**Who needs it**
- We run marine electromagnetic surveys and build our own field equipment. Our crews need a deep-towed survey transmitter: an unpowered underwater vehicle that feeds a trailing antenna near the seabed.
- Two vehicles a year.

**What it must do**
- Drive 1,000 A into an antenna of 35 milliohms and up to 0.6 mH, reversing it at up to 10 Hz.
- Work at 4,000 m in seawater, sealed to IP68. Air temperature is -10 to 45 °C.
- At 3 knots, with 300 N of antenna drag, stay within 5 degrees of level.
- Carry an acoustic beacon, a CTD sensor and an altimeter. The altimeter needs a view clear for 30 degrees all round.

**What it connects to**
- Tow cable: armoured, 17.3 mm, 25 ohms out and back, one fibre. The deck feeds it 2,800 V at 400 Hz; allow 43 kW at the vehicle.
- The cable may lead 50 degrees forward or 40 degrees aft of upright without touching the vehicle.
- Leaving the water, the cable snatches at 3 g, up to 5 degrees sideways.
- The antenna's strength rope parts at 10 kN.

**Limits**
- 2.5 m long, 0.8 m wide, 1.35 m high, without cables.
- 400 kg in air.
- Stands unlashed on a deck heeled 25 degrees.
- Our crew must be able to open it aboard with hand tools and the deck crane.

**Cost and making**
- Aim: 150,000 euros a vehicle, tooling included.
- We have a general machine and fabrication shop and an electronics bench. Outside firms do casting, moulding, cutting, forming, winding, coating and pressure tests.

The designer's answer:

## What the depth, the cable and the current ask

- Pressure at 4,000 m: 1,025 × 9.81 × 4,000 = 40.2 MPa.
- Snatch: I plan for 360 kg, so 3 × 9.81 × 360 = 10.6 kN. Five degrees sideways adds 0.9 kN across.
- Antenna rope: 10 kN aft.
- Heat: the current passes one diode and two switches, about 3.6 V in all. At 1,000 A that is 3.6 kW, which only the sea can take away.

## One dry housing in an open frame

The heat and the pressure settle the housing. Its tube is 320 mm outside and 256 mm inside. Hoop stress at the bore is 2 × 40.2 × 160² / (160² - 128²) = 223 MPa.

| Choice | Taken | Alternative | Why it loses |
|---|---|---|---|
| Housing metal | Aluminium 7075-T6, about 16 K through the wall under the heat sink | Titanium | 64 kW/m² through 32 mm at 7 W/mK needs about 290 K |
| | | 316 steel | Yields near 205 MPa, and adds about 115 kg to the barrels |
| Housings | One, 1,018 mm long | Two side by side | With bands and hoops 755 mm wide, leaving 22 mm a side for handles; the 60 V side must also cross the sea |
| Barrel | Two, on a coupling sleeve | One tube | The transformer's current joints would lie 350 mm or more inside a closed bore |
| Rectifier | Two diodes, centre-tapped winding | Four-diode bridge | A second diode drop, about 1 kW more heat |

Titanium would also strain the cost aim.

The frame has a spine and a keel, each an I-beam of flat bar. Three hoops of 33.7 mm pipe and a stern post join them. Two skids stand 400 mm apart, on rubber shoes. A flooded nose covers the bow, and a single fin of 0.64 m² keeps the vehicle in line.

## Closing the ends against 2.8 MN

On a 296 mm bore the sea pushes with 2.8 MN. Cap and dome are therefore plain plugs without a lip, so no notch in the sea is in tension. Each bears on a dry shoulder behind its seals, from 257 to 290 mm across, at 195 MPa.

Each of the four joints has two O-rings of 5.3 mm cord, squeezed 18%, with back-up rings. The screws only have to hold the joints shut, though the sleeve shrinks at depth and strains its own. Grooves and slots take the levers that open them.

## Getting 1,000 A from a thin cable

Each half of the secondary gives 60 V, or 54 V mean after rectifying. Seen from that side, the tow cable is 25 × (60 / 2,800)² = 11.5 milliohms and takes 11.5 V. Of the 42.5 V left, the antenna needs 35 V and the semiconductors 3.6 V. That leaves 3.9 V for the transformer, braids and tails.

Two half-bridge modules reverse the current. The antenna's energy goes into two 420 µF capacitors: 1,000 × √(0.6 mH / 840 µF) = 845 V, or 930 V at the 1,100 A trip. The capacitors are rated at 1,100 V and the switches at 1,200 V.

The modules sit on a copper heat sink. Its back has a radius of 127.65 mm, because the bore shrinks 0.35 mm at depth. A wedge opposite its middle seats it, and thermal grease fills the film. The transformer passes its heat through grease too. Braids take up movement between the parts.

## A tow joint that needs no drive

The ship and the sea move the vehicle, so the tow joint is a free hinge: a 25 mm pin in bronze bushes. Two stops let the link lean 60 degrees forward and 46 aft. At the aft stop the cable's line still passes the fin by over 100 mm.

- Pin: the side pull acts 270 mm up and, with the straight pull, puts up to 10.8 kN on one leg. Bending is about 10,800 × 16.3 / 1,523 = 116 MPa.
- Fork legs: 36 × 15 mm. If 0.9 kN sideways lands on one leg, bending is 900 × 105 / 1,350 = 70 MPa, and the 10.8 kN along the leg adds 10,800 / 540 = 20. Beside the port leg's 16 mm cable hole the two come to 900 × 91 / 750 + 10,800 / 300 = 145 MPa.
- Spine: even without help from the middle hoop, 10,600 × 1,280 / 4 / 21,560 = 157 MPa.
- Stern post: 10,000 × 145 × 415 / 560 / 21,560 = 50 MPa from the antenna rope.

The saddle bolts to a drilled rail in 25 mm steps, 75 mm forward and 25 mm aft, for trimming. An off-centre dowel keeps it from going on reversed.

The cable's 12 mm tail slants through the port leg, close to the pivot. It then hangs in a free bight to two cleats and turns inside the nose to the dome. Its fixed bends have 80 mm radius.

## Making two a year

At this volume and cost aim I avoid dies and moulds. Only the nose needs a forming plug.

| Pieces | Material | Process and what it asks |
|---|---|---|
| Beams, skids | 316 steel | Sawn from stock sections |
| Hoops, handles | 316 steel | Bent pipe and rod; pipes get drain holes |
| Brackets, hangers, ribs, plates | 316 steel | Laser cut; flat outlines |
| Tow lug, fork legs | 316 steel | Milled from plate |
| Cable socket, fork head, pin | 316 steel | Turned |
| Barrels | 7075-T6 | Thick tube bored through on the mill, honed, hard anodised |
| Cap and dome | 7075-T6 | Milled from both ends, ground at the seals, hard anodised |
| Heat sink | Copper | Milled |
| Link bars | Copper | Laser cut, bent, tinned |
| Chassis plate, transformer discs | Phenolic laminate | Milled from sheet of their own thickness |
| Chocks, rests, sensor clamps | Acetal | Milled from plate |
| Fin | HDPE | Routed, edges rounded |
| Nose | ASA | Hot sheet drawn over a plug |
| Skid shoes | Chloroprene rubber | Cut from 10 mm sheet, bonded round the skids after welding |

Transformer and capacitors are wound to order. Power modules, penetrators, sensors, battery and anodes are bought. Rubber liners and acetal keep the aluminium housing off the steel frame.

## Building and opening it

1. Build the inverter and bolt it to the stern cap.
2. Slide on the aft barrel, draw up the wedge and grease the heat sink.
3. Fit the sleeve, bolt on the transformer and join its braids in the open.
4. Slide on the fore barrel, grease the transformer and close the dome.
5. Slide the housing into the frame from ahead, on three acetal rests. Chocks hold its ends and three lined bands hold its barrels.
6. Fit sensors, fin, saddle, cable and nose.

For service, the leads are unplugged, and nose, altimeter, bands and forward chocks come off. The housing then slides out ahead, and the crane takes it.

## Check against the brief

- **1,000 A:** to be tested; transformer, braids and tails may take 3.9 V. Full power is for use under water only. I estimate junctions at 110 °C.
- **10 Hz:** to be tested. I estimate up to 107 A in each capacitor, against 120 A; the winder must confirm that rating.
- **0.6 mH:** met, 930 V at the trip.
- **Supply, 43 kW:** to be tested. At 1,000 A the tow cable leaves 42.5 kW: 35 for the antenna, 3.6 for the semiconductors and 3.9 for transformer, braids and tails.
- **4,000 m, IP68:** to be tested. The weak spots are the shoulder's root, which needs a dry, ungreased seat, and the sleeve screws, which I estimate at 500 of their 600 MPa.
- **-10 to 45 °C:** to be tested.
- **Within 5 degrees of level:** to be tested. I estimate 4 degrees nose down with the saddle fully forward, and 11 with it at the middle hoop. A harder pull pitches it further, because the antenna sits low and the rail is short.
- **Sensors:** met. The altimeter sees 38 degrees clear past the skid.
- **Cable angles:** met with the vehicle level, 60 forward and 46 aft. Beyond 45 degrees forward the tail's bight tightens, from a radius of 10 cable diameters to 8 at the stop. The 50 degrees asked for lie in that range, so the tail's maker must confirm 8 diameters for a moving bend, or the bight must grow.
- **Snatch:** straight pull met, 157 MPa in the spine against the steel's 205. The sideways lean isn't shown: it acts 455 mm above the spine's middle, and twists it with 900 × 0.455 = 410 N m. The web's bending under the rail has to be worked out before release, and ribs added there if it passes 205 MPa; then the lean is to be proof-loaded at the spine.
- **Antenna rope, 10 kN:** to be tested. The shackle holds: its working load is 1 t, but a rated shackle is proofed at twice that, 2 × 9.81 = 19.6 kN, so the rope parts first. The frame is to be proof-loaded. Left bare, the stern flange's edges would bend at 5,000 × 18.5 / 529 = 175 MPa even if the antenna plate's whole height shared the pull. The eye pulls 26.5 mm above the plate's middle, so the peak would be nearer 175 × (1 + 6 × 26.5 / 127) = 394 MPa, past the steel's 205. So four ribs of 8 mm tie the edges to the post's web, a pair 25 mm below the eye and a pair 25 mm above. Each takes 2,500 N at its outer edge, which makes 4 × 2,500 / (13.5 × 8) = 93 MPa where it meets the flange. The antenna plate brings them the pull, at 10,000 × 45 / 4 / 1,033 = 109 MPa across the flange and 5,000 × 50 / 8 / 375 = 83 MPa between the pairs.
- **Size:** met, 2,197 × 712 × 1,194 mm.
- **Mass:** met by estimate, 360 kg; to be weighed.
- **Deck heel:** to be tested. By estimate it tips only at atan(200 / 330) = 31 degrees, with the centre of mass at the housing's axis. But at 25 degrees the skids need a friction of 0.47 not to slide, which bare steel may not give on a wet deck. So both stand on rubber shoes, 10 mm thick, which hold the keel about 9 mm off the deck and end 115 mm aft of the altimeter's axis, out of its view. A drag test on a wet deck has to show that they reach 0.47.
- **Opening aboard:** to be tested. Hand tools, levers and the crane should do, but the fore barrel must be drawn off a greased transformer. The power penetrators are ordered with plugs for their tails, so that these come off too.
- **Two a year:** met, with one forming plug.
- **Cost:** not costed; quotes have to be added up against the 150,000 euros before release. Aluminium housing, stock sections and flat cut parts serve it.

design.py (build123d, millimetres) builds the pieces and their assembly, and ends with product, the parts list, where each made piece names the folder of its shop programs. Its other words: bodies: what moves as one, the first standing still; joins: how the copies of a body hold; joints: a tree, each at 0 in the pose drawn; holds_by: the pair that keeps a setting, or hand, or load; stops: copies that meet at the end of a range; cables: drawn only; order: each copy with the way it comes from, and how far; show: about six seconds of the product at work; slack: loose by nature, but captive; carries: the load of its use; yearly: how many are made in a year; spec: the ratings, loads, sizes and flows of such a product. Part 1 of 4:

FILE: design.py
"""Deep-towed electromagnetic survey transmitter: a pressure housing in a welded frame, with nose, fin and tow link.

x to port, y aft, z up, the middle hoop at y = 0. Inside the housing, w is the height above its axis.
"""
import functools
import math

from build123d import *


EDGE_BREAK = 0.5  # on the cut edges that a hand meets, where the piece isn't tumbled

# ---------------------------------------------------------------- frame
SHOE_T = 10  # the rubber under the skids, on which all stands
AXIS_Z = 320 + SHOE_T
FRAME_H = 2 * AXIS_Z - SHOE_T  # the spine's top above the deck; the keel mirrors the spine
PIPE_D, PIPE_WALL = 33.7, 3.2  # DN 25 pipe
PIPE_R = PIPE_D / 2
FLANGE_W, FLANGE_T, WEB_H, WEB_T = 45, 5, 70, 8
BEAM_H = WEB_H + 2 * FLANGE_T
HOOP_PITCH, HOOP_X, HOOP_BEND = 640, 250, 120
HOOP_LOW = SHOE_T + BEAM_H / 2
HOOP_H = 2 * (AXIS_Z - HOOP_LOW)
NOSE_HOOP_H = FRAME_H - FLANGE_T - PIPE_R - HOOP_LOW
FLOOD_D, FLOOD_AT = 6, 50  # the pipes flood and drain through these holes in their undersides
BOW_Y, STERN_Y = -657, 815
BEAM_L = STERN_Y - FLANGE_T - BOW_Y
POST_H = HOOP_H - BEAM_H
HANDLE_D, HANDLE_X, HANDLE_H, HANDLE_BEND = 12, 350, 180, 30
SKID_X, SKID_L, SKID_D = 200, 1380, 48.3  # DN 40 pipe; the body heels 31 degrees before it tips
SKID_Z = SHOE_T + SKID_D / 2
SHOE_Y, SHOE_L, SHOE_ARC = (-230, 400), 400, 120  # rubber that grips the deck and holds the keel off it; it ends well aft of the altimeter's view
SKID_TO_BEND = Vector(HOOP_X - HOOP_BEND - SKID_X, HOOP_LOW + HOOP_BEND - SKID_Z)
SKID_SADDLE, SKID_LEAN = SKID_TO_BEND.length - HOOP_BEND, SKID_TO_BEND.get_angle(Vector(0, 1))
HANGER_W, HANGER_T, HANGER_TIP = 60, 10, 172
HANGER_H = POST_H / 2 - HANGER_TIP
BAND_Y = (366, -86, -305)
BAND_W, BAND_T, BAND_BEND = 40, 8, 15
BAND_EDGE = 1  # flat bar with rounded edges
EAR_TIP, EAR_BOLT = 230, 198
SHIM_T, SHIM_FROM, SHIM_TO = 2, 186, 228  # under each ear; a thinner or thicker one sets the liner's squeeze
EAR_SEAT = HANGER_T / 2 + SHIM_T
LINER_W, LINER_T, LINER_SQUEEZE, LINER_ARC = 60, 5, 1.1, 162
LINER_SLOTS, LINER_PITCH, LINER_SLOT_L, LINER_SLOT_W = 34, 4.6, 44, 8.5  # the ribs between them spring, and follow the barrel as the sea shrinks it
CHOCK_L, CHOCK_T, CHOCK_TIP, CHOCK_KEY_T, CHOCK_KEY_H = 100, 15, 142, 9.5, 22  # the forward pair keys between two ring screws
REST_Y, REST_T, REST_NECK, REST_REACH, REST_GAP, REST_EDGE = (230, -196, -560), 40, 25, 70, 1, 2  # the housing lies and slides on these when the bands are off

# ---------------------------------------------------------------- fin and nose
FIN_T, FIN_EDGE = 15, 3
FIN_TOE_Y, FIN_TOE_Z, FIN_PEAK_Y, FIN_TOP, FIN_TAIL_Y = 112, 710, 612, 1194, 1258
FIN_KNEE_Z, FIN_HEEL_Y, FIN_FOOT_Z = 472, 1000, 260
FIN_GAP = 5  # room for the brackets' welds
BRACKET_L, BRACKET_H, BRACKET_T, BRACKET_Y = 220, 110, 6, (820, 495)
BRACKET_HOLES = [(y, z) for y in (-92, 0, 92) for z in (22, 94)]
POST_BRACKET_L, POST_BRACKET_H, POST_BRACKET_Z = 135, 120, 268
POST_BRACKET_HOLES = [(y, z) for y in (30, 118) for z in (16, 104)]
NOSE_L, NOSE_SKIRT, NOSE_DRAFT = 282, 45, 3
NOSE_WALL = 4.3
NOSE_SQUARE, NOSE_ROUND, NOSE_BLUNT = 4.7, 2.6, 2.15  # exponents of the rim, the tip's section and the profile
NOSE_Z = HOOP_LOW + NOSE_HOOP_H / 2
NOSE_SCREW_AT, NOSE_SCREW_ANGLES = 20, (-19, 19, 90, 161, 199, 270)
TAB_L, TAB_W, TAB_T = 36, 25, 6
NOSE_GAP, TAB_ON_PIPE, TAB_ON_WEB = 0.2, -0.6, 0.17  # the tabs lean with the nose's skirt, and slide until they touch the frame

# ---------------------------------------------------------------- tow fitting
PIVOT_Y, PIVOT_Z = 8, 795
RAIL_W, RAIL_H, RAIL_FROM, RAIL_TO = 25, 40, -132, 100
TRIM_PITCH, TRIM_HOLES, SADDLE_BOLTS = 25, range(-5, 4), range(-2, 3)
TRIM_Z = FRAME_H + 22
LUG_FOOT = FRAME_H + RAIL_H
LUG_L, LUG_R, LUG_SHOULDER, LUG_BEVEL = 118, 32, 60, 0.6
LUG_T = RAIL_W + 0.5  # the welded cheeks still slide over the rail
CHEEK_T, CHEEK_LOW, CHEEK_H = 10, 16, 54
KEY_D, KEY_L, KEY_PROUD, KEY_OFFSET, KEY_SEAT, KEY_HOLE = 6, 16, 6, 6, 5.97, 8  # an off-centre pin keeps the saddle from going on reversed
STOP_W, STOP_T, STOP_H, AFT_STOP_LIFT = 50, 10, 118, 18
LEAN = 2.5  # the link leans forward with its cable
PIN_D, PIN_PLAY, PIN_LEAD = 25, 0.06, 2
PIN_HEAD_D, PIN_HEAD_H, PIN_FLATS, PIN_THREAD, PIN_TIP_D, PIN_TIP_L = 36, 8, 30, 25, 12, 10
BUSH_SEAT, BUSH_PRESS, BUSH_BORE, BUSH_L, BUSH_FLANGE_D, BUSH_FLANGE_T = 32, 0.06, 25.15, 12, 44, 2
FORK_GAP = LUG_T + 2 * BUSH_FLANGE_T + 0.8
LEG_T, LEG_W, LEG_EYE, LEG_L = 15, 36, 25, 105
TAIL_D, PIGTAIL_D = 12, 10  # cores of 4, 4, 3 and 2 mm: with screen and jacket in the sea, in a sleeve inside the dome
TAIL_BEND = 80  # where the tail lies still
LEAD_HOLE_D, LEAD_HOLE_AT, LEAD_SLANT = 16, 62, 30  # the tail slants down through the port leg, and so passes close to the pivot's axis
LEAD_PILOT_D = 11  # drilled square through the leg first, it leaves the slanting hole blunt lips
GUARD_D, GUARD_BACK, GUARD_OUT, GUARD_TAPER = 16.5, 24, 46, 17  # the rubber sleeves in which the tail is held
PIN_GRIP = FORK_GAP + 2 * LEG_T + 0.4
SOCKET_D, HEAD_H, SOCKET_BARREL, SOCKET_CONE, SOCKET_H, SOCKET_NECK = 84, 25, 36, 121, 140, 26
SOCKET_PCD, SOCKET_SCREWS, NOTCH_W, NOTCH_FLOOR = 66, 8, 14, 38
PILOT_D, PILOT_H, HEAD_BORE = 50, 3, 24
POT_D, POT_L, CABLE_BORE, CABLE_FLARE = 44, 62, 18, 1.5  # the cone in which the armour is potted, and the cable's way out
SOCKET_AT = LEG_L + HEAD_H
TOW_CABLE_D, BINDING_AT, BINDING_L = 17.3, 440, 125

# ---------------------------------------------------------------- pressure housing
HULL_D = 320
HULL_R = HULL_D / 2
BORE_D = 256
HULL_FRONT, HULL_JOINT, HULL_REAR = -372, 90, 490
SEAL_D, LAND_D, SPIGOT_PLAY = 258, 261, 0.12  # 258 H8/f7
SPIGOT_R, LAND_R = (SEAL_D - SPIGOT_PLAY) / 2, LAND_D / 2 - SPIGOT_PLAY
LEAD_ANGLE, LAND_BEVEL = 20, 0.6  # from land to seal bore, and on to the main bore
# Cap and dome are plugs without a lip, so that no notch in the sea is in tension. At 4000 m each bears with 2.8 MN on a dry shoulder behind its seals:
# 195 MPa, the stress of the barrel's own wall
PLUG_D, PLUG_LAND_D, PLUG_PLAY = 296, 299, 0.2  # 296 H8/e8
PLUG_R, PLUG_LAND_R = (PLUG_D - PLUG_PLAY) / 2, (PLUG_LAND_D - PLUG_PLAY) / 2
SHOULDER_ROOT, SHOULDER_BORE, SHOULDER_FALL = 3, 257, 0.04  # the shoulder falls toward the bore by as much as the sea dishes the plug
CORD, RING_BORE, PLUG_RING_BORE, BACKUP_T = 5.3, 243, 280, 2  # GB/T 3452.1 O-rings
GROOVE_D, GROOVE_W, GROOVE_AT, SEAL_L = 249.3, 9, (7, 20), 35  # GB/T 3452.3 groove for one back-up ring, measured from the land's end
PLUG_GROOVE_D, PLUG_GROOVE_AT = 287.3, (5, 18)
DOME_LAND, SLEEVE_LAND, CAP_LAND = 26, 35, 41  # where each land ends, from the barrel's end
JOINT_SCREWS, SLEEVE_SCREW_AT, CAP_SCREW_AT, SEAT_R = 24, 26, 32, 151
SPOT_D, POCKET_W, POCKET_R, POCKET_FLAT = 15, 15, 12.5, 11
CAP_SEAT_R, CAP_POCKET_FLAT = 154.5, 14  # the stern's pockets take button heads
SCORE_Y = (-219, -233)
SCORE_D, SCORE_DEPTH = 2.5, 0.3  # these two lines have a round floor and blunt lips
PRY_W, PRY_DEPTH, DOME_PRY_AT = 4, 4, 1  # a groove round cap and dome takes the levers that open them
PRY_SLOTS, PRY_SLOT_W, PRY_SLOT_R = 4, 20, 156  # and these slots part the barrels
RING_T, RING_BORE_D, RING_PCD = 12, 265, 308
DOME_R, DOME_FLAT = 132, 26
DOME_L = DOME_LAND + SEAL_L
CAVITY_R, CAVITY_DEPTH, CAVITY_WALL, POLE_BORE = 104, 98, 54, 30
DOME_EARTH, SLEEVE_EARTH, CAP_EARTH, EARTH_TAP = (0, 31), (29, 109), (30, 100), 13  # the supply's earth, inside
CAP_BOND_R, CAP_BOND_TURN, DOME_BOND_TURN, DOME_BOND_SEAT = 112, 315, 345, 131  # outside, a strap bonds each barrel to its closure
BARREL_BOND_AT, BARREL_BOND_SEAT = 11, 158.5  # the aft barrel's strap lies on a flat
VENT_TILT, VENT_TURN, VENT_SEAT, VENT_SPOT = 64, 125, 128, 40
SLEEVE_L, SLEEVE_BORE = 2 * (SLEEVE_LAND + SEAL_L), 204
CAP_L, CAP_BOSS_D, CAP_PROUD, CAP_CHAMFER = CAP_LAND + SEAL_L, 279, 15, 10
CAP_T = CAP_L + CAP_PROUD
CAP_FACE_Y = HULL_REAR - CAP_L
SIGNAL_R, SIGNAL_ANGLES = 100, (45, 105, 165)  # each port lies midway between two joint screws, 7 mm from their holes
RELIEF_ANGLE = 345
SIGNAL_THREAD, SIGNAL_PITCH = 15.875, 25.4 / 18  # 5/8-18 UNF
POWER_PORTS, POWER_THREAD, FINE = ((-40, 40), (40, 40)), 30, 1.5
TOW_THREAD, VENT_THREAD = 24, 16
CAP_ANODE_AT, DOME_ANODE_TURN, DOME_ANODE_SEAT, ANODE_D = (0, -70), 315, 130, 50

# ---------------------------------------------------------------- power stage
BORE_SHRINK = 0.35  # in radius, at 4000 m
SINK_L, SINK_TOP, SINK_HALF, SINK_R, SINK_DROP = 230, -60, 104, BORE_D / 2 - BORE_SHRINK, BORE_SHRINK - 0.04  # its back fits the bore at depth
SINK_STEP_L, SINK_LEAD = 64, 5
GREASE_R, GREASE_DEPTH, GREASE_FROM, GREASE_TO = 8, 4, 30, 195  # a closed groove along its back
BRANCHES, BRANCH_R, BRANCH_DEPTH, BRANCH_ARC = 4, 3, 2.5, 84  # and closed branches across it
FEED_AT, NIPPLE_TAP, NOZZLE_HOLE = (0, -108), 8, 18  # the nipple that feeds them, and room for the grease gun
SIGHT_NOTCHES, SIGHT_R = (210, 330), 12  # through these notches in the chassis plate the grease is seen to come out
SINK_DOWELS, SINK_SCREWS = ((-60, -82), (60, -82)), ((-58, -96), (58, -96))
MODULE_L, MODULE_W, MODULE_H, MODULE_SEAT, DECK_H = 144, 100, 40, 8, 20  # 100 mm high-power package
MODULE_X, MODULE_Y = (-52, 52), 321
MODULE_HOLES = [(x, y) for x in (-43, 43) for y in (-63.5, 63.5)]
MINUS_ROW, PLUS_ROW, DECK_AT, AC_ROW, DC_POSTS, AC_POSTS = -59, -29, 12, 53, (-14, 14), (-26, 0, 26)
DRIVER_HOLES = [(x, y) for x in (-46, 46) for y in (-19.5, 19.5)]
SWITCH_X, SWITCH_PINS, PIN_ROW = (-24, 24), (-15, 10, 14), 25  # each switch has a collector, a gate and an emitter pin
THERMISTOR_PINS = [(x, -PIN_ROW) for x in (-26, -22)]
GATE_PINS = [(x0 + x, PIN_ROW) for x0 in SWITCH_X for x in SWITCH_PINS] + THERMISTOR_PINS
DIODE_L, DIODE_W, DIODE_H, DIODE_X, DIODE_Y, DIODE_PITCH = 124, 60, 52, -20, 217, 46  # 60 mm package
DIODE_HOLES = [(x, y) for x in (-56, 56) for y in (-24, 24)]
BAR_T, BAR_W, BAR_TIP, SPACER_D, CATHODE_SPACER_D, SPACER_H = 5, 40, 15, 18, 24, 18  # live metal keeps 4 mm or more from all other metal
BAR_LOW = SINK_TOP + MODULE_H
BAR_HIGH, SINK_STEP = BAR_LOW + SPACER_H, BAR_LOW - DIODE_H
BRAID_T, BRAID_DROP, BRAID_BEND_Y, RETURN_X, BAR_BOLT_Y = 12, 18, (130, 70), 64, -22
OUTPUT_W, OUTPUT_T, OUTPUT_BOW_Y, OUTPUT_BEND = 74, 6, 350, 12
ROD_BORE, ROD_D, ROD_L = 25, 24.96, 30  # each power penetrator ends in a plain rod
JAW_Y, JAW_T, JAW_BACK, JAW_TIP, JAW_LOW, JAW_TOP, JAW_SLIT = 390, 25, -24, 32, -24, 30, 2  # a slit block grips it
JAW_BLIND, JAW_PINCH, JAW_TAP = -14, 20, 14  # its two screws, from the rod's axis
CAN_D, CAN_L, CAN_POST, CAN_PITCH, CAN_AT = 85, 136, 6, 32, ((-54, 60), (54, 60))
CAN_SCREW, CAN_EDGE = 8, 10  # a capacitor's terminal screw, and how far a bar's tab reaches from it
PLATE_T, PLATE_R = 12, 126
PLATE_Y = CAP_FACE_Y - SINK_L
LOWER_LANE, MIDDLE_LANE, UPPER_LANE, TOP_LANE = -14, 16, 92, 108  # the heights at which the leads run
CAP_LANE_Y = CAP_FACE_Y - 12  # and where they cross the stern cap's face
PLATE_WINDOWS = ((-43, -23, 96, 38), (RETURN_X, -35, 48, 38), (10, MIDDLE_LANE, 26, 16), (-20, UPPER_LANE, 18, 18), (20, UPPER_LANE, 18, 18))  # for the braids and the leads
TIE_AT, TIE_STUD = ((-113, 0), (113, 0)), 14
RAMP_FOOT, RAMP_TAIL, RAMP_TOP, RAMP_ANGLE, RAMP_SCREWS, RAMP_PILLAR_Y = 30, 56, 90, 10, (45, 75), 403.5
WEDGE_L, WEDGE_W, WEDGE_SCREW, WEDGE_PAD_L, WEDGE_SQUEEZE = 180, 20, 106, 130, 0.8  # the pad presses with about 2 kN
HALL_L, HALL_W, HALL_T, HALL_HOLES = 56, 64, 20, ((-21, 25), (21, -25))
BOARD_L, BOARD_W, BOARD_T, BOARD_CORNER, BOARD_AT, STANDOFF_H = 128, 76, 1.6, 3, 36, 30
BOARD_HOLES = [(-59, -33), (-39, 33), (59, -33), (39, 33)]
DRIVER_L, DRIVER_W = 102, 58
PACK_L, PACK_W, PACK_H, PACK_R, PACK_AT, PACK_SEAT, PACK_PLAY = 76, 38, 70, 9, -71, 7, 0.4
STRAP_T, STRAP_W, STRAP_EAR, STRAP_HOLE, PACK_PAD, PACK_SQUEEZE = 1.5, 26, 62, 53, 4, 1.1

# ---------------------------------------------------------------- transformer
PILLAR_L, PILLAR_R, PILLARS = 76, 113, 4
DISC_D, DISC_T, PAD_D, PAD_T = BORE_D - 1.2, 12, 180, 3  # room for the bore to shrink and the shell to grow
DISC_WINDOWS, LEAD_WINDOW, LEAD_TUBE = ((-43, -40.5, 100, 18), (RETURN_X, -52.5, 54, 18)), (0, 106, 56, 20), 14
TYRE_D, TYRE_W = 247.4, 7  # an O-ring in each disc's rim carries the transformer in the bore
CORE_PINS, CORE_PIN_D, CORE_PIN_HOLE = ((-105, 0), (105, 0)), 10, 10.2
PROBE_TUBE = (27, -102)  # the bow probe's lead has a tube of its own through the transformer, 50 mm or more from all that is at 2800 V
FUSE_TAPS, INLET_AT, INLET_PITCH, PROBE_AT = ((-35, 62), (35, 62)), (-58, 0), 48, (0, -92)
INLET_TAPS = [(INLET_AT[0] + way * INLET_PITCH / 2, INLET_AT[1]) for way in (-1, 1)]
DISC_TAPS = [*FUSE_TAPS, *INLET_TAPS, PROBE_AT]
CORE_D, CORE_L, CORE_EDGE = DISC_D, 220, 10  # its shell hands the heat to the barrel through thermal grease
SHELL_GROOVE_W, SHELL_GROOVE_DEPTH, SHELL_PORT_R = 12, 6, 110  # a ring groove halfway along the shell spreads the grease
SHELL_PORTS_AT, SIGHT_HOLES_AT = (160, 340), (60, 240)  # two nipples feed it, and it is seen to come out through two holes in the front disc
DISC_Y = HULL_JOINT - SLEEVE_L / 2 - PILLAR_L
CORE_Y = DISC_Y - DISC_T - PAD_T
FRONT_DISC_Y = CORE_Y - CORE_L - PAD_T

# ---------------------------------------------------------------- outside fittings
MOUNT_Y, MOUNT_L, MOUNT_T = -395, 180, 10
MOUNT_BOLTS = ((-56, 46), (56, 46), (-50, -46), (50, -46))
SPINE_Z = FRAME_H - BEAM_H / 2
BEACON_D, BEACON_FOOT, BEACON_L, TRANSDUCER_L = 48, 562, 185, 42
BEACON_BOSS_D, BEACON_BOSS_H, BEACON_BOSS_Z = 28, 5, 654
BEACON_WAIST, WAIST_W = 45, 20.4  # where the blocks grip it
BLOCK_W, BLOCK_DEPTH, BLOCK_T, BLOCK_SCREW, BLOCK_Z, CLAMP_GAP = 80, 42, 20, 31, (624, 710), 2
BEACON_X = -(FLANGE_W / 2 + MOUNT_T + BLOCK_DEPTH + CLAMP_GAP / 2)
CTD_D, CTD_BODY, CTD_L, CTD_Z, CAGE_D, CAGE_ROD = 40, 220, 450, 642, 58, 7
COLLAR_W, COLLAR_DEPTH, COLLAR_EAR, COLLAR_R, COLLAR_T, COLLAR_SCREW, COLLAR_Y = 74, 30, 12, 25, 25, 30, (-78, 78)
CTD_X = FLANGE_W / 2 + MOUNT_T + COLLAR_DEPTH + CLAMP_GAP / 2
CLEAT_W, CLEAT_DEPTH, CLEAT_SCREW, CLEAT_Z = 48, 14, 17, 576  # under each of the CTD's collars a cleat holds the tow cable's tail
CLEAT_X = FLANGE_W / 2 + MOUNT_T + CLEAT_DEPTH + CLAMP_GAP / 2
SHELF_Z, SHELF_T, SHELF_LUG_T = 405, 6, 12
SHELF_OUTLINE = [(-165, -450), (-104, -450), (-104, -664), (-222, -664), (-222, -552), (-165, -522)]
SHELF_BOLTS = ((-206, -HOOP_PITCH - 13), (-206, -HOOP_PITCH + 13))
ALTIMETER_AT, ALTIMETER_D, ALTIMETER_L, ALTIMETER_PCD = (-112, -545), 57, 150, 42
ALTIMETER_FACE = 70  # low between keel and skid, it looks down a cone that is clear 35 degrees all round
FOOT_Z, FOOT_W, FOOT_REACH, ALTIMETER_HOLE, DRAIN_D = ALTIMETER_FACE + ALTIMETER_L, 60, (-40, -40), 22, 20  # its plate hangs on a post under the shelf
DROP_AT, DROP_L = (ALTIMETER_AT[0] + FOOT_REACH[0], ALTIMETER_AT[1] + FOOT_REACH[1]), SHELF_Z - FOOT_Z - SHELF_T
BALLAST_L, BALLAST_W, BALLAST_H, BALLAST_Y, BALLAST_BOLTS = 440, 50, 58, -245, ((-150, 8), (150, 8))
ANODE_L, ANODE_W, ANODE_H, ANODE_Y, ANODE_BOLTS = 150, 25, 50, 320, ((-45, 6), (45, 6))
ANTENNA_Z, ANTENNA_X, ANTENNA_PLATE_H, ANTENNA_PLATE_T = 140, 56, 70, 10
EYE_Z = ANTENNA_Z + 55  # the shackle's pin draws out above the couplers
EYE_T, EYE_R, EYE_AT, EYE_FOOT, SHACKLE_PIN, SHACKLE_GAP, SHACKLE_L = 12, 18, 40, 62, 12, 17, 52
EYE_Y = STERN_Y + ANTENNA_PLATE_T + EYE_AT
RIB_L, RIB_T, RIB_CLIP, RIB_Z = 60, 8, 5, (EYE_Z - 25, EYE_Z + 25)  # they take the antenna's pull from the stern flange's edges to the post's web

# ---------------------------------------------------------------- threads and standard parts
PITCH = {3: 0.5, 4: 0.7, 5: 0.8, 6: 1, 8: 1.25, 10: 1.5, 12: 1.75, 16: 2}
CLEAR = {3: 3.4, 4: 4.5, 5: 5.5, 6: 6.6, 8: 9, 10: 11, 12: 13.5, 16: 17}
TAP_DRILL = {3: 2.5, 4: 3.3, 5: 4.2, 6: 5, 8: 6.8, 10: 8.5, 12: 10.2}
CAP_HEAD = {3: 5.5, 4: 7, 5: 8.5, 6: 10, 8: 13}
HEX = {8: (13, 5.3, 6.8, 9.2), 10: (16, 6.4, 8.4, 11.4), 12: (18, 7.5, 10.8, 14.4), 16: (24, 10, 14.8, 19.6)}  # flats, head, nut, lock nut
WASHER = {6: (6.4, 12, 1.6), 8: (8.4, 16, 1.6), 12: (13, 24, 2.5), 16: (17, 30, 3)}  # bore, outside, thickness
SPRING_WASHER = {8: (8.4, 18, 2), 10: (10.5, 23, 2.5)}  # DIN 6796, drawn flat
LARGE_WASHER_D = 50  # ISO 7093 M16
DRILL_POINT = 0.3
UP, DOWN = (Align.CENTER, Align.CENTER, Align.MIN), (Align.CENTER, Align.CENTER, Align.MAX)
FOOT = (Align.CENTER, Align.MIN)


def sin(degrees):
    return math.sin(math.radians(degrees))


def cos(degrees):
    return math.cos(math.radians(degrees))


def tan(degrees):
    return math.tan(math.radians(degrees))


def polar(radius, degrees):
    return radius * cos(degrees), radius * sin(degrees)


def circle_of(radius, count, first=0):
    return [polar(radius, first + 360 * k / count) for k in range(count)]


def outline(corners):
    """A sketch through (x, y) or (x, y, corner radius)."""
    with BuildSketch() as sketch:
        with BuildLine():
            Polyline(*[c[:2] for c in corners], close=True)
        make_face()
        for x, y, radius in (c for c in corners if len(c) > 2):
            fillet(sketch.vertices().sort_by_distance((x, y, 0))[0], radius)
    face = sketch.sketch.face()
    return face if face.normal_at().Z > 0 else -face


def half_section(corners):
    """The (radius, z) outline of a round piece."""
    return Plane.XZ * outline(corners)


def pilot_depth(size, depth):
    return depth + 3 * PITCH[size]


@functools.cache
def tapped(size, depth):
    """A blind tapped hole that runs down from z = 0."""
    r, floor = TAP_DRILL[size] / 2, pilot_depth(size, depth)
    with BuildPart() as hole:
        revolve(half_section([(0, 1), (size / 2, 1), (size / 2, -depth), (r, -depth), (r, -floor), (0, -floor - 2 * r * DRILL_POINT)]), Axis.Z)
    return hole.part


def drill(diameter, depth):
    Cylinder(diameter / 2, depth, align=DOWN, mode=Mode.SUBTRACT)


def radial(radius, z):
    """The places of a joint's screws, each with its z pointing outward."""
    return [Plane((radius * cos(a), radius * sin(a), z), x_dir=(-sin(a), cos(a), 0), z_dir=(cos(a), sin(a), 0)).location
            for a in (360 * (k + 0.5) / JOINT_SCREWS for k in range(JOINT_SCREWS))]


def side(x, y, z):
    """A place whose x points aft, y up and z to port."""
    return Plane((x, y, z), x_dir=(0, 1, 0), z_dir=(1, 0, 0)).location


def forward(y, x=0, w=0):
    """A place in the housing whose x points to port, y up and z forward."""
    return Plane((x, y, AXIS_Z + w), x_dir=(1, 0, 0), z_dir=(0, -1, 0)).location


def inside(x, y, w):
    return Pos(x, y, AXIS_Z + w)


FLIP = Rot(0, 180, 0)


# ================================================================ frame
def flat_bar(width, thickness, length):
    with BuildPart() as bar:
        Box(length, width, thickness, align=(Align.MIN, Align.CENTER, Align.CENTER))
    return bar.part


def make_beam_flange():
    return flat_bar(FLANGE_W, FLANGE_T, BEAM_L)


def make_spine_web():
    return flat_bar(WEB_H, WEB_T, BEAM_L)


KEEL_HOLES = [(BALLAST_Y + y - BOW_Y, z, CLEAR[12]) for y, z in BALLAST_BOLTS] + [(ANODE_Y + y - BOW_Y, z, CLEAR[10]) for y, z in ANODE_BOLTS]


def make_keel_web():
    with BuildPart() as web:
        add(flat_bar(WEB_H, WEB_T, BEAM_L))
        for x, y, diameter in KEEL_HOLES:
            with Locations((x, y)):
                Hole(diameter / 2)
    return web.part


def make_post_web():
    return flat_bar(WEB_H, WEB_T, POST_H)


def make_post_flange():
    return flat_bar(FLANGE_W, FLANGE_T, POST_H)


def make_stern_flange():
    return flat_bar(FLANGE_W, FLANGE_T, FRAME_H - SHOE_T)


def make_stern_rib():
    """Its clipped corner passes the weld between web and flange."""
    x = (FLANGE_W - WEB_T) / 2
    return plate([(RIB_CLIP, 0), (0, -RIB_CLIP), (0, -RIB_L), (x, -RIB_L, 8), (x, 0)], RIB_T)


def bow(root, reach, height, bend, diameter, wall=None):
    """Pipe or rod bent to a C that opens toward -x."""
    with BuildPart() as part:
        with BuildLine():
            FilletPolyline((root, -height / 2), (reach, -height / 2), (reach, height / 2), (root, height / 2), radius=bend)
        with BuildSketch(Plane((root, -height / 2, 0), z_dir=(1, 0, 0))):
            Circle(diameter / 2)
            if wall:
                Circle(diameter / 2 - wall, mode=Mode.SUBTRACT)
        sweep()
    return part.part


def hoop_half(height):
    with BuildPart() as hoop:
        add(bow(WEB_T / 2, HOOP_X, height, HOOP_BEND, PIPE_D, PIPE_WALL))
        for way in (-1, 1):
            with Locations(Plane((WEB_T / 2 + FLOOD_AT, way * height / 2, 0), z_dir=(0, 1, 0))):
                drill(FLOOD_D, PIPE_D)
    return hoop.part


def make_hoop_half():
    return hoop_half(HOOP_H)


def make_nose_hoop_half():
    return hoop_half(NOSE_HOOP_H)


def make_handle():
    return bow(HOOP_X + PIPE_R, HANDLE_X, HANDLE_H, HANDLE_BEND, HANDLE_D)


def make_skid():
    with BuildPart() as skid:
        with BuildSketch(Plane.YZ):
            Circle(SKID_D / 2)
            Circle(SKID_D / 2 - PIPE_WALL, mode=Mode.SUBTRACT)
        extrude(amount=SKID_L / 2, both=True)
        chamfer(skid.edges().filter_by(GeomType.CIRCLE), EDGE_BREAK)
        with Locations(*[(k * HOOP_PITCH, SKID_SADDLE) for k in (-1, 0, 1)]):
            Cylinder(PIPE_R, 2 * SKID_D, mode=Mode.SUBTRACT)  # saddles for the hoops
    return skid.part


def plate(corners, thickness, holes=()):
    """A flat piece on z = 0; holes are (x, y, diameter)."""
    with BuildPart() as part:
        extrude(outline(corners), thickness)
        for x, y, diameter in holes:
            with Locations((x, y)):
                Hole(diameter / 2)
    return part.part


def make_hanger():
    x = HANGER_W / 2
    return plate([(-x, 0), (x, 0), (x, HANGER_H, 10), (-x, HANGER_H, 10)], HANGER_T, [(0, HANGER_H + HANGER_TIP - EAR_BOLT, CLEAR[12])])


KEEL_TOP = -POST_H / 2


def make_chock():
    """One each side of a hanger; they stand on the keel, before an end of the housing."""
    x = CHOCK_L / 2
    with BuildPart() as chock:
        add(plate([(-x, KEEL_TOP, 2), (x, KEEL_TOP, 2), (x, -CHOCK_TIP, 2), (-x, -CHOCK_TIP, 2)], CHOCK_T, [(0, -EAR_BOLT, CLEAR[12])]))
        with Locations((0, -CHOCK_TIP, CHOCK_KEY_T)):
            Box(CHOCK_L, 2 * CHOCK_KEY_H, CHOCK_T, align=UP, mode=Mode.SUBTRACT)
    return chock.part


def make_housing_rest():
    """Half of a cradle, about the housing's axis."""
    seat, neck, shoulder = HANGER_T / 2, HANGER_T / 2 + REST_NECK, 20 - EAR_BOLT
    with BuildPart() as rest:
        with BuildSketch() as section:
            add(outline([(seat, KEEL_TOP + 6), (seat + 6, KEEL_TOP), (FLANGE_W / 2, KEEL_TOP), (neck, KEEL_TOP + 20), (neck, shoulder, 8), (REST_REACH, shoulder + 22), (REST_REACH, 0), (seat, 0)]))
            Circle(HULL_R + REST_GAP, mode=Mode.SUBTRACT)
            fillet(section.vertices().group_by(Axis.Y)[-1], 3)
        extrude(amount=REST_T / 2, both=True)
        chamfer(rest.edges().filter_by(Axis.Z, reverse=True), REST_EDGE)
        with Locations(Plane.YZ.shift_origin((0, -EAR_BOLT, 0))):
            Hole(CLEAR[12] / 2)
    return rest.part


def make_band_shim():
    x = BAND_W / 2
    return plate([(-x, SHIM_FROM, 3), (x, SHIM_FROM, 3), (x, SHIM_TO, 3), (-x, SHIM_TO, 3)], SHIM_T, [(0, EAR_BOLT, CLEAR[12])])


BAND_R = HULL_R + LINER_T - LINER_SQUEEZE


def make_clamp_band():
    with BuildPart() as band:
        with BuildSketch() as section:
            Circle(BAND_R + BAND_T)
            with Locations((EAR_SEAT + BAND_T / 2, 0)):
                Rectangle(BAND_T, 2 * EAR_TIP)
            Circle(BAND_R, mode=Mode.SUBTRACT)
            split(bisect_by=Plane.YZ.offset(EAR_SEAT))
            knees = section.vertices().filter_by(lambda v: BAND_R / 2 < abs(v.Y) < EAR_TIP - 1)
            fillet(knees.group_by(Axis.X)[0], BAND_BEND + BAND_T)
            fillet(section.vertices().filter_by(lambda v: abs(v.X - EAR_SEAT - BAND_T) < 0.01 and abs(v.Y) < EAR_TIP - 1), BAND_BEND)
        extrude(amount=BAND_W / 2, both=True)
        fillet(band.edges().filter_by(Plane.XZ, reverse=True), BAND_EDGE)
        with BuildSketch():
            with Locations((EAR_SEAT + BAND_T / 2, 0)), GridLocations(BAND_T, 2 * EAR_TIP, 2, 2):
                RegularPolygon(EDGE_BREAK, 4)  # the dressed ends
        extrude(amount=BAND_W / 2, both=True, mode=Mode.SUBTRACT)
        with Locations(*[Plane.YZ.shift_origin((0, y, 0)) for y in (-EAR_BOLT, EAR_BOLT)]):
            Hole(CLEAR[12] / 2)
    return band.part


def curved_strip(radius, arc, width, thickness=LINER_T):
    """Rubber sheet that lies on the radius, with its middle on +x."""
    with BuildPart() as strip:
        with BuildSketch(Plane.XZ.rotated((0, 0, -arc / 2))):
            with Locations((radius + thickness / 2, 0)):
                Rectangle(thickness, width)
        revolve(axis=Axis.Z, revolution_arc=arc)
    return strip.part


def make_skid_shoe():
    return curved_strip(SKID_D / 2, SHOE_ARC, SHOE_L, SHOE_T)


LINER_ANGLES = [(k - (LINER_SLOTS - 1) / 2) * LINER_PITCH for k in range(LINER_SLOTS)]


def make_band_liner():
    with BuildPart() as liner:
        add(curved_strip(BAND_R - LINER_T, LINER_ARC, LINER_W))
        with BuildSketch(*[Plane.YZ.rotated((0, 0, angle)).offset(BAND_R + 1) for angle in LINER_ANGLES]):
            SlotOverall(LINER_SLOT_L, LINER_SLOT_W, rotation=90)
        extrude(amount=-LINER_T - 2, mode=Mode.SUBTRACT)
    return liner.part


# ================================================================ fin and nose
FIN_BOLTS = [(y0 + y, FRAME_H + z) for y0 in BRACKET_Y for y, z in BRACKET_HOLES] + [(STERN_Y + y, POST_BRACKET_Z + z) for y, z in POST_BRACKET_HOLES]
FIN_HOLE = 11  # the polyethylene may grow round its M8 bolts
FIN_OUTLINE = [(y - STERN_Y, z - FRAME_H, r) for y, z, r in (
    (FIN_TOE_Y, FRAME_H + FIN_GAP, 20), (STERN_Y + FIN_GAP, FRAME_H + FIN_GAP, 12), (STERN_Y + FIN_GAP, FIN_FOOT_Z, 10), (FIN_HEEL_Y, FIN_FOOT_Z, 80),
    (FIN_TAIL_Y, FIN_KNEE_Z, 80), (FIN_TAIL_Y, FIN_TOP, 90), (FIN_PEAK_Y, FIN_TOP, 80), (FIN_TOE_Y, FIN_TOE_Z, 40))]


def make_fin():
    with BuildPart() as fin:
        extrude(outline(FIN_OUTLINE), FIN_T)
        fillet(fin.edges().filter_by(Axis.Z, reverse=True), FIN_EDGE)
        with Locations(*[(y - STERN_Y, z - FRAME_H) for y, z in FIN_BOLTS]):
            Hole(FIN_HOLE / 2)
    return fin.part


def make_fin_bracket():
    x = BRACKET_L / 2
    return plate([(-x, 0, 2), (x, 0, 2), (x, BRACKET_H, 4), (-x, BRACKET_H, 4)], BRACKET_T, [(*at, CLEAR[8]) for at in BRACKET_HOLES])


def make_post_bracket():
    return plate([(0, 0, 2), (POST_BRACKET_L, 0, 4), (POST_BRACKET_L, POST_BRACKET_H, 4), (0, POST_BRACKET_H, 2)], BRACKET_T, [(*at, CLEAR[8]) for at in POST_BRACKET_HOLES])


def nose_skin(angle, row):
    """A point of the nose's outside: angle round its axis; row -1 to 0 is the skirt, 0 to 90 the dome."""
    rise = sin(row) ** (2 / NOSE_BLUNT) if row > 0 else 0
    z = NOSE_SKIRT + (NOSE_L - NOSE_SKIRT) * rise if row > 0 else NOSE_SKIRT * (1 + row)
    width = (cos(row) ** (2 / NOSE_BLUNT) if row > 0 else 1) * (1 - z * tan(NOSE_DRAFT) / HOOP_X)
    n = NOSE_SQUARE + (NOSE_ROUND - NOSE_SQUARE) * rise ** 2
    radius = width / (abs(cos(angle) / HOOP_X) ** n + abs(sin(angle) / (NOSE_HOOP_H / 2)) ** n) ** (1 / n)
    return Vector(radius * cos(angle), radius * sin(angle), z)


def nose_place(angle, row, depth=0):
    """The place that lies depth under the skin, with z outward and x toward the tip."""
    along = nose_skin(angle, row + 0.01) - nose_skin(angle, row - 0.01)
    normal = (nose_skin(angle + 0.01, row) - nose_skin(angle - 0.01, row)).cross(along).normalized()
    return Plane(nose_skin(angle, row) - normal * depth, x_dir=along - normal * along.dot(normal), z_dir=normal)


@functools.cache
def nose_body(depth, start=-1.2):
    """The solid dome whose skin lies depth under the nose's outside; it starts behind the rim."""
    sections = []
    for row in (start, -0.8, -0.4, 1, 5, 10, 16, 23, 30, 38, 46, 54, 62, 70, 77, 83, 88):
        points = [nose_place(angle, row, depth).origin for angle in range(0, 360, 6)]
        if row in (start, 88):
            points = [Vector(p.X, p.Y, points[0].Z) for p in points]
        sections.append(Wire([Edge.make_spline(points, periodic=True, parameters=list(range(len(points) + 1)))]))
    return Solid.make_loft(sections)


NOSE_SCREWS = [nose_place(angle, NOSE_SCREW_AT / NOSE_SKIRT - 1) for angle in NOSE_SCREW_ANGLES]
NOSE_HOLE = 7.5


def make_nose():
    with BuildPart() as nose:
        add(nose_body(0))
        split(bisect_by=Plane.XY)
        add(nose_body(NOSE_WALL), mode=Mode.SUBTRACT)
        with Locations(*NOSE_SCREWS):
            Cylinder(NOSE_HOLE / 2, 4 * NOSE_WALL, mode=Mode.SUBTRACT)
    return nose.part


def make_nose_tab():
    y, tip = TAB_W / 2, TAB_L - NOSE_SCREW_AT
    return plate([(-NOSE_SCREW_AT, -y), (tip, -y, 8), (tip, y, 8), (-NOSE_SCREW_AT, y)], TAB_T, [(0, 0, 6)])


# ================================================================ tow fitting
KEY_HOLES = [((k + 0.5) * TRIM_PITCH, LUG_FOOT - TRIM_Z, KEY_OFFSET) for k in TRIM_HOLES[-SADDLE_BOLTS[0]:-SADDLE_BOLTS[-1]]]
KEY_AT = (TRIM_PITCH / 2, LUG_FOOT - PIVOT_Z, KEY_OFFSET)
KEY_HOLE_L, KEY_SEAT_L = KEY_PROUD + 1, KEY_L - KEY_PROUD + 2


def make_trim_rail():
    with BuildPart() as rail:
        with Locations((RAIL_FROM - PIVOT_Y, FRAME_H - TRIM_Z)):
            Box(RAIL_TO - RAIL_FROM, RAIL_H, RAIL_W, align=(Align.MIN, Align.MIN, Align.CENTER))
        with Locations(*[(k * TRIM_PITCH, 0) for k in TRIM_HOLES]):
            Hole(CLEAR[10] / 2)
        with Locations(*[Plane(at, z_dir=(0, 1, 0)) for at in KEY_HOLES]):
            drill(KEY_HOLE, KEY_HOLE_L)
    return rail.part


def make_tow_lug():
    foot = LUG_FOOT - PIVOT_Z
    with BuildPart() as lug:
        with BuildSketch():
            with BuildLine():
                base = Polyline((-LUG_L / 2, foot + LUG_SHOULDER), (-LUG_L / 2, foot), (LUG_L / 2, foot), (LUG_L / 2, foot + LUG_SHOULDER))
                reach = math.hypot(LUG_L / 2, foot + LUG_SHOULDER)
                touch = math.degrees(math.atan2(foot + LUG_SHOULDER, LUG_L / 2) + math.acos(LUG_R / reach))
                crown = CenterArc((0, 0), LUG_R, touch, 180 - 2 * touch)
                Line(base @ 1, crown @ 0)
                Line(crown @ 1, base @ 0)
            make_face()
        extrude(amount=LUG_T / 2, both=True)
        chamfer(lug.edges().filter_by(Axis.Z, reverse=True), EDGE_BREAK)
        Hole(BUSH_SEAT / 2)
        chamfer(lug.edges().filter_by(GeomType.CIRCLE).filter_by(lambda e: e.radius < LUG_R - 1), LUG_BEVEL)
        with Locations(Plane(KEY_AT, z_dir=(0, -1, 0))):
            drill(KEY_SEAT, KEY_SEAT_L)
    return lug.part


def make_saddle_cheek():
    x, toe, step, top = LUG_L / 2, LUG_L / 2 + STOP_T - 1, LUG_FOOT - TRIM_Z - 1, CHEEK_H - CHEEK_LOW
    half = [(toe, -CHEEK_LOW, 5), (toe, step, 3), (x, step), (x, top)]
    return plate([*half, *[(-c[0], *c[1:]) for c in reversed(half)]], CHEEK_T, [(k * TRIM_PITCH, 0, CLEAR[10]) for k in SADDLE_BOLTS])


def make_stop_plate():
    return flat_bar(STOP_W, STOP_T, STOP_H)


BUSH_R = (BUSH_SEAT + BUSH_PRESS) / 2
BUSH_OUTSIDE = [(BUSH_R - 0.5, -BUSH_L), (BUSH_R, 1 - BUSH_L), (BUSH_R, 0), (BUSH_FLANGE_D / 2, 0), (BUSH_FLANGE_D / 2, BUSH_FLANGE_T)]


def make_pivot_bush():
    with BuildPart() as bush:
        revolve(half_section([(BUSH_BORE / 2, -BUSH_L), *BUSH_OUTSIDE, (BUSH_BORE / 2, BUSH_FLANGE_T)]), Axis.Z)
    return bush.part


LEAD_HOLE = Plane((0, LEAD_HOLE_AT, LEG_T / 2), x_dir=(1, 0, 0), z_dir=(0, -cos(LEAD_SLANT), sin(LEAD_SLANT)))


def fork_leg(lead_hole):
    with BuildPart() as leg:
        with BuildSketch() as blank:
            Circle(LEG_EYE)
            Rectangle(LEG_W, LEG_L, align=FOOT)
            fillet(blank.vertices().filter_by(lambda v: 1 < v.Y < LEG_EYE), LEG_EYE)
        extrude(amount=LEG_T)
        Hole(PIN_D / 2)
        if lead_hole:
            with Locations((0, LEAD_HOLE_AT)):
                Hole(LEAD_PILOT_D / 2)
            with Locations(LEAD_HOLE):
                Hole(LEAD_HOLE_D / 2)
    return leg.part


def make_fork_leg():
    return fork_leg(False)


def make_port_fork_leg():
    return fork_leg(True)


def make_bend_guard():
    r, bore = GUARD_D / 2, TAIL_D / 2
    with BuildPart() as guard:
        revolve(half_section([(bore, -GUARD_BACK), (r, -GUARD_BACK), (r, GUARD_OUT - GUARD_TAPER), (bore + 0.8, GUARD_OUT), (bore, GUARD_OUT)]), Axis.Z)
    return guard.part


SOCKET_HOLES = circle_of(SOCKET_PCD / 2, SOCKET_SCREWS, 180 / SOCKET_SCREWS)
HEAD_TAP = 14.5
HEAD_SECTION = [(HEAD_BORE / 2, -HEAD_H), (SOCKET_D / 2 - 3, -HEAD_H), (SOCKET_D / 2, 6 - HEAD_H), (SOCKET_D / 2, -1), (SOCKET_D / 2 - 1, 0),
                (PILOT_D / 2 - 0.05, 0), (PILOT_D / 2 - 0.05, PILOT_H - 0.5), (PILOT_D / 2 - 0.55, PILOT_H), (HEAD_BORE / 2, PILOT_H)]


def make_fork_head():
    with BuildPart() as head:
        revolve(half_section(HEAD_SECTION), Axis.Z)
        with Locations(*SOCKET_HOLES):
            add(tapped(8, HEAD_TAP), mode=Mode.SUBTRACT)
    return head.part


POT_FOOT = PILOT_H + 0.5
SOCKET_OUTSIDE = [(SOCKET_D / 2 - 1, 0), (SOCKET_D / 2, 1), (SOCKET_D / 2, SOCKET_BARREL), (SOCKET_NECK / 2, SOCKET_CONE), (SOCKET_NECK / 2, SOCKET_H - 1), (SOCKET_NECK / 2 - 1, SOCKET_H)]
SOCKET_MOUTH = [(CABLE_BORE / 2 + CABLE_FLARE, SOCKET_H), (CABLE_BORE / 2, SOCKET_H - 4 * CABLE_FLARE)]
SOCKET_INSIDE = [(CABLE_BORE / 2, POT_L), (POT_D / 2, POT_FOOT), (PILOT_D / 2, POT_FOOT), (PILOT_D / 2, 0)]


def make_cable_socket():
    with BuildPart() as socket:
        revolve(half_section([*SOCKET_OUTSIDE, *SOCKET_MOUTH, *SOCKET_INSIDE]), Axis.Z)
        with BuildSketch(Plane.XY.offset(NOTCH_FLOOR)):
            with PolarLocations(SOCKET_PCD / 2 + NOTCH_W / 2, SOCKET_SCREWS, 180 / SOCKET_SCREWS):
                SlotCenterToCenter(NOTCH_W, NOTCH_W)
        extrude(amount=SOCKET_H, mode=Mode.SUBTRACT)
        with Locations(*SOCKET_HOLES):
            Hole(CLEAR[8] / 2)
    return socket.part


def make_resin_cone():
    with BuildPart() as cone:
        revolve(half_section([(0, POT_FOOT), (POT_D / 2, POT_FOOT), (CABLE_BORE / 2, POT_L), (CABLE_BORE / 2, SOCKET_H), (0, SOCKET_H)]), Axis.Z)
    return cone.part


PIN_R = (PIN_D - PIN_PLAY) / 2
PIN_L = PIN_GRIP + PIN_THREAD + PIN_TIP_L
PIN_NUT = 16
PIN_RELIEF_D, PIN_RELIEF_W, PIN_RELIEF_AT, SPLIT_PIN_D, SPLIT_PIN_AT = 13, 3, PIN_GRIP + 2, 3.2, PIN_L - 5.5
PIN_SHANK = [(PIN_TIP_D / 2 - 1, -PIN_L), (PIN_TIP_D / 2, 1 - PIN_L), (PIN_TIP_D / 2, PIN_TIP_L - PIN_L), (PIN_NUT / 2, PIN_TIP_L + 2 - PIN_L), (PIN_NUT / 2, -PIN_GRIP),
             (PIN_R - PIN_LEAD, -PIN_GRIP), (PIN_R, PIN_LEAD / tan(30) - PIN_GRIP), (PIN_R, 0), (PIN_HEAD_D / 2, 0)]
PIN_HEAD = [(PIN_HEAD_D / 2, PIN_HEAD_H - 1), (PIN_HEAD_D / 2 - 1, PIN_HEAD_H)]


def make_tow_pin():
    with BuildPart() as pin:
        revolve(half_section([(0, -PIN_L), *PIN_SHANK, *PIN_HEAD, (0, PIN_HEAD_H)]), Axis.Z)
        with Locations((0, 0, -PIN_RELIEF_AT - PIN_RELIEF_W)):
            add(tube(PIN_D, PIN_RELIEF_D, PIN_RELIEF_W), mode=Mode.SUBTRACT)
        with Locations((0, PIN_FLATS, 0), (0, -PIN_FLATS, 0)):
            Box(PIN_HEAD_D, PIN_FLATS, PIN_HEAD_H, align=UP, mode=Mode.SUBTRACT)
        with Locations(Plane.XZ.shift_origin((0, 0, -SPLIT_PIN_AT))):
            Hole(SPLIT_PIN_D / 2)
    return pin.part


def make_split_pin():
    with BuildPart() as pin:
        Cylinder(1.45, PIN_TIP_D + 2, align=DOWN)
        with Locations((0, 0, 2.6)):
            Torus(2.2, 0.9, rotation=(90, 0, 0))
        with Locations((0, 0, -PIN_TIP_D - 0.6)):
            Box(16, 2.9, 1.4, align=DOWN)  # its legs, spread
    return pin.part


# ================================================================ pressure housing
def lead_in(wide, narrow, depth):
    """The cone from one bore to a smaller one, as (radius, depth)."""
    return [(wide / 2, depth), (narrow / 2, depth + (wide - narrow) / 2 / tan(LEAD_ANGLE))]


def land_bevel(diameter):
    return [(diameter / 2 + LAND_BEVEL, 0), (diameter / 2, LAND_BEVEL / tan(30))]


def grooves(radius, floor, land, places):
    return [(r, land + at + along) for at in places for r, along in ((radius, 0), (floor / 2, 0), (floor / 2, GROOVE_W), (radius, GROOVE_W))]


def shoulder(depth):
    """The floor of a plug's bore, as (radius, depth)."""
    return [(PLUG_D / 2, depth, SHOULDER_ROOT), *lead_in(SHOULDER_BORE, BORE_D, depth + SHOULDER_FALL)]


def plug_rim(land):
    """A plug's outside as (radius, depth), from its seal grooves to the face that bears on the shoulder."""
    end = land + SEAL_L
    return [*grooves(PLUG_R, PLUG_GROOVE_D, land, PLUG_GROOVE_AT), (PLUG_R, end - SHOULDER_ROOT), (PLUG_R - SHOULDER_ROOT, end)]


def spigot(land, grooved=True):
    """A spigot's outside as (radius, depth), from its land to its tip, with both seal grooves."""
    return [(LAND_R, land - 2), (SPIGOT_R, land - 0.5), *grooves(SPIGOT_R, GROOVE_D, land, GROOVE_AT if grooved else ()), (SPIGOT_R, land + SEAL_L - 2.5), (SPIGOT_R - 1, land + SEAL_L)]

# The bores at the barrels' ends as (radius, depth): the land that the screws cross, then the seal bore.
SLEEVE_MOUTH = [*land_bevel(LAND_D), *lead_in(LAND_D, SEAL_D, SLEEVE_LAND), *lead_in(SEAL_D, BORE_D, SLEEVE_L / 2 + 0.5)]
CAP_MOUTH = [*land_bevel(PLUG_LAND_D), *lead_in(PLUG_LAND_D, PLUG_D, CAP_LAND), *shoulder(CAP_L)]
DOME_MOUTH = [*lead_in(PLUG_LAND_D, PLUG_D, 0), *shoulder(DOME_L)]
BARREL_EDGE = 1
FORE_L, AFT_L = HULL_JOINT - HULL_FRONT, HULL_REAR - HULL_JOINT
RING_HOLES = circle_of(RING_PCD / 2, JOINT_SCREWS, 180 / JOINT_SCREWS)
RING_TAP, JOINT_TAP = 15, 17
CAP_BOND, RING_BOND = polar(CAP_BOND_R, CAP_BOND_TURN), polar(RING_PCD / 2, DOME_BOND_TURN)
BARREL_BOND = Plane((*polar(BARREL_BOND_SEAT, CAP_BOND_TURN), BARREL_BOND_AT), x_dir=(0, 0, 1), z_dir=(*polar(1, CAP_BOND_TURN), 0)).location


def barrel_section(length, rear, front):
    return half_section([*rear, *[(r, length - z, *root) for r, z, *root in reversed(front)], (HULL_R - BARREL_EDGE, length), (HULL_R, length - BARREL_EDGE), (HULL_R, BARREL_EDGE), (HULL_R - BARREL_EDGE, 0)])


def make_fore_barrel():
    with BuildPart() as barrel:
        revolve(barrel_section(FORE_L, SLEEVE_MOUTH, DOME_MOUTH), Axis.Z)
        with Locations(*radial(HULL_R + 1, SLEEVE_SCREW_AT)):
            drill(SPOT_D, HULL_R + 1 - SEAT_R)
            drill(CLEAR[8], HULL_R - SEAL_D / 2 + 2)
        with Locations(*radial(HULL_R - EDGE_BREAK, SLEEVE_SCREW_AT)):
            Cone(SPOT_D / 2 - 1, SPOT_D / 2 + 1, 2, mode=Mode.SUBTRACT)
        with Locations(*[(x, y, FORE_L) for x, y in (*RING_HOLES, RING_BOND)]):
            add(tapped(6, RING_TAP), mode=Mode.SUBTRACT)
        with Locations(*[(0, 0, HULL_JOINT - y) for y in SCORE_Y]):
            Torus(HULL_R - SCORE_DEPTH + SCORE_D / 2, SCORE_D / 2, mode=Mode.SUBTRACT)
    return barrel.part


POCKET_ROWS = ((CAP_SCREW_AT, CAP_SEAT_R, CAP_POCKET_FLAT), (AFT_L - SLEEVE_SCREW_AT, SEAT_R, POCKET_FLAT))


def make_aft_barrel():
    with BuildPart() as barrel:
        revolve(barrel_section(AFT_L, CAP_MOUTH, SLEEVE_MOUTH), Axis.Z)
        for z, seat, flat in POCKET_ROWS:
            with BuildSketch(Plane.XY.offset(z)):
                with PolarLocations(seat + POCKET_R, JOINT_SCREWS, 180 / JOINT_SCREWS):
                    SlotCenterToCenter(flat, 2 * POCKET_R, rotation=90)
            extrude(amount=POCKET_W / 2, both=True, mode=Mode.SUBTRACT)
            with Locations(*radial(HULL_R, z)):
                drill(CLEAR[8], HULL_R - SEAL_D / 2 + 1)
        skin = barrel.faces().sort_by(SortBy.AREA)[-1]
        chamfer([edge for rim in skin.inner_wires() for edge in rim.edges()], EDGE_BREAK)
        with BuildSketch(Plane.XY.offset(AFT_L)):
            with PolarLocations(PRY_SLOT_R + PRY_SLOT_W / 2, PRY_SLOTS, 180 / PRY_SLOTS):
                SlotCenterToCenter(PRY_SLOT_W, PRY_SLOT_W)
        extrude(amount=-PRY_W, mode=Mode.SUBTRACT)
        floors = barrel.edges().filter_by_position(Axis.Z, AFT_L - PRY_W - 0.1, AFT_L - PRY_W + 0.1)
        chamfer(floors.filter_by(GeomType.CIRCLE).group_by(SortBy.RADIUS)[-1], EDGE_BREAK)
        with Locations(BARREL_BOND):
            Box(2 * BARREL_BOND_AT, HULL_R, HULL_R, align=UP, mode=Mode.SUBTRACT)
            drill(6, EARTH_TAP)
    return barrel.part


PILLAR_AT = circle_of(PILLAR_R, PILLARS, 180 / PILLARS)
TIE_TAP = 16.5


def make_coupling_sleeve():
    half = [*spigot(SLEEVE_LAND), (SLEEVE_BORE / 2 + 1, SLEEVE_L / 2), (SLEEVE_BORE / 2, SLEEVE_L / 2 - 1)]
    with BuildPart() as sleeve:
        revolve(half_section([*half, *[(r, -z) for r, z in reversed(half)]]), Axis.Z)
        with Locations(*radial(LAND_R, SLEEVE_SCREW_AT), *radial(LAND_R, -SLEEVE_SCREW_AT)):
            add(tapped(8, JOINT_TAP), mode=Mode.SUBTRACT)
        with Locations(*[(x, y, SLEEVE_L / 2) for x, y in PILLAR_AT]):
            add(tapped(8, TIE_TAP), mode=Mode.SUBTRACT)
        with Locations((*SLEEVE_EARTH, SLEEVE_L / 2)):
            add(tapped(6, EARTH_TAP), mode=Mode.SUBTRACT)
    return sleeve.part


SIGNAL_PORTS, RELIEF_PORT = [polar(SIGNAL_R, a) for a in SIGNAL_ANGLES], polar(SIGNAL_R, RELIEF_ANGLE)
HALL_SCREWS = [(POWER_PORTS[0][0] + x, POWER_PORTS[0][1] + y) for x, y in HALL_HOLES]
SIGNAL_DRILL, PORT_TAP, DOWEL_D, DOWEL_SEAT, DOWEL_L, HALL_TAP = 14.5, 24, 8, 7.97, 24, 9


def pry_groove(radius):
    return tube(2 * radius + 2, 2 * (radius - PRY_DEPTH), PRY_W)


def make_stern_cap():
    """Its inner face lies on z = 0."""
    boss, step = CAP_BOSS_D / 2, CAP_LAND - 1 - CAP_L
    with BuildPart() as cap:
        revolve(half_section([(0, -CAP_T), (boss - CAP_CHAMFER, -CAP_T), (boss, CAP_CHAMFER - CAP_T), (boss, -CAP_L), (PLUG_LAND_R, -CAP_L), (PLUG_LAND_R, step), (PLUG_R, step),
                              *[(r, z - CAP_L) for r, z in plug_rim(CAP_LAND)], (0, 0)]), Axis.Z)
        with Locations((0, 0, -CAP_L - PRY_W)):
            add(pry_groove(boss), mode=Mode.SUBTRACT)
        for z in (-CAP_L, -CAP_L - PRY_W):
            chamfer(cap.edges().filter_by_position(Axis.Z, z - 0.1, z + 0.1).sort_by(SortBy.LENGTH)[-1], EDGE_BREAK)
        with Locations(*radial(PLUG_LAND_R, CAP_SCREW_AT - CAP_L)):
            add(tapped(8, JOINT_TAP), mode=Mode.SUBTRACT)
        for ports, thread, bore in ((POWER_PORTS, POWER_THREAD, POWER_THREAD - FINE), (SIGNAL_PORTS, SIGNAL_THREAD, SIGNAL_DRILL), ([RELIEF_PORT], VENT_THREAD, VENT_THREAD - FINE)):
            with Locations(*[Pos(x, y, -CAP_T) * FLIP for x, y in ports]):
                drill(bore, CAP_T)
                drill(thread, PORT_TAP)
        with Locations(Pos(*CAP_ANODE_AT, -CAP_T) * FLIP, *[Pos(*at) for at in TIE_AT]):
            add(tapped(8, TIE_TAP), mode=Mode.SUBTRACT)
        with Locations(Pos(*CAP_BOND, -CAP_T) * FLIP, CAP_EARTH):
            add(tapped(6, EARTH_TAP), mode=Mode.SUBTRACT)
        with Locations(*HALL_SCREWS):
            add(tapped(4, HALL_TAP), mode=Mode.SUBTRACT)
        with Locations(*SINK_DOWELS):
            drill(DOWEL_SEAT, DOWEL_L / 2 + 2)
    return cap.part


def dome_seat(turn, height):
    """A spot face on the dome, so far from its centre."""
    way = Vector(*polar(sin(VENT_TILT), turn), cos(VENT_TILT))
    return Plane(Vector(0, 0, RING_T) + way * height, z_dir=way).location


DOME_TOP = RING_T + math.sqrt(DOME_R ** 2 - DOME_FLAT ** 2)
POLE_WALL = 45
VENT, DOME_ANODE, DOME_BOND = dome_seat(VENT_TURN, VENT_SEAT), dome_seat(DOME_ANODE_TURN, DOME_ANODE_SEAT), dome_seat(DOME_BOND_TURN, DOME_BOND_SEAT)
VENT_TAP, VENT_DEPTH = 16, 92
CAVITY_FLOOR, CAVITY_BEND = CAVITY_DEPTH - DOME_L, CAVITY_DEPTH - CAVITY_WALL
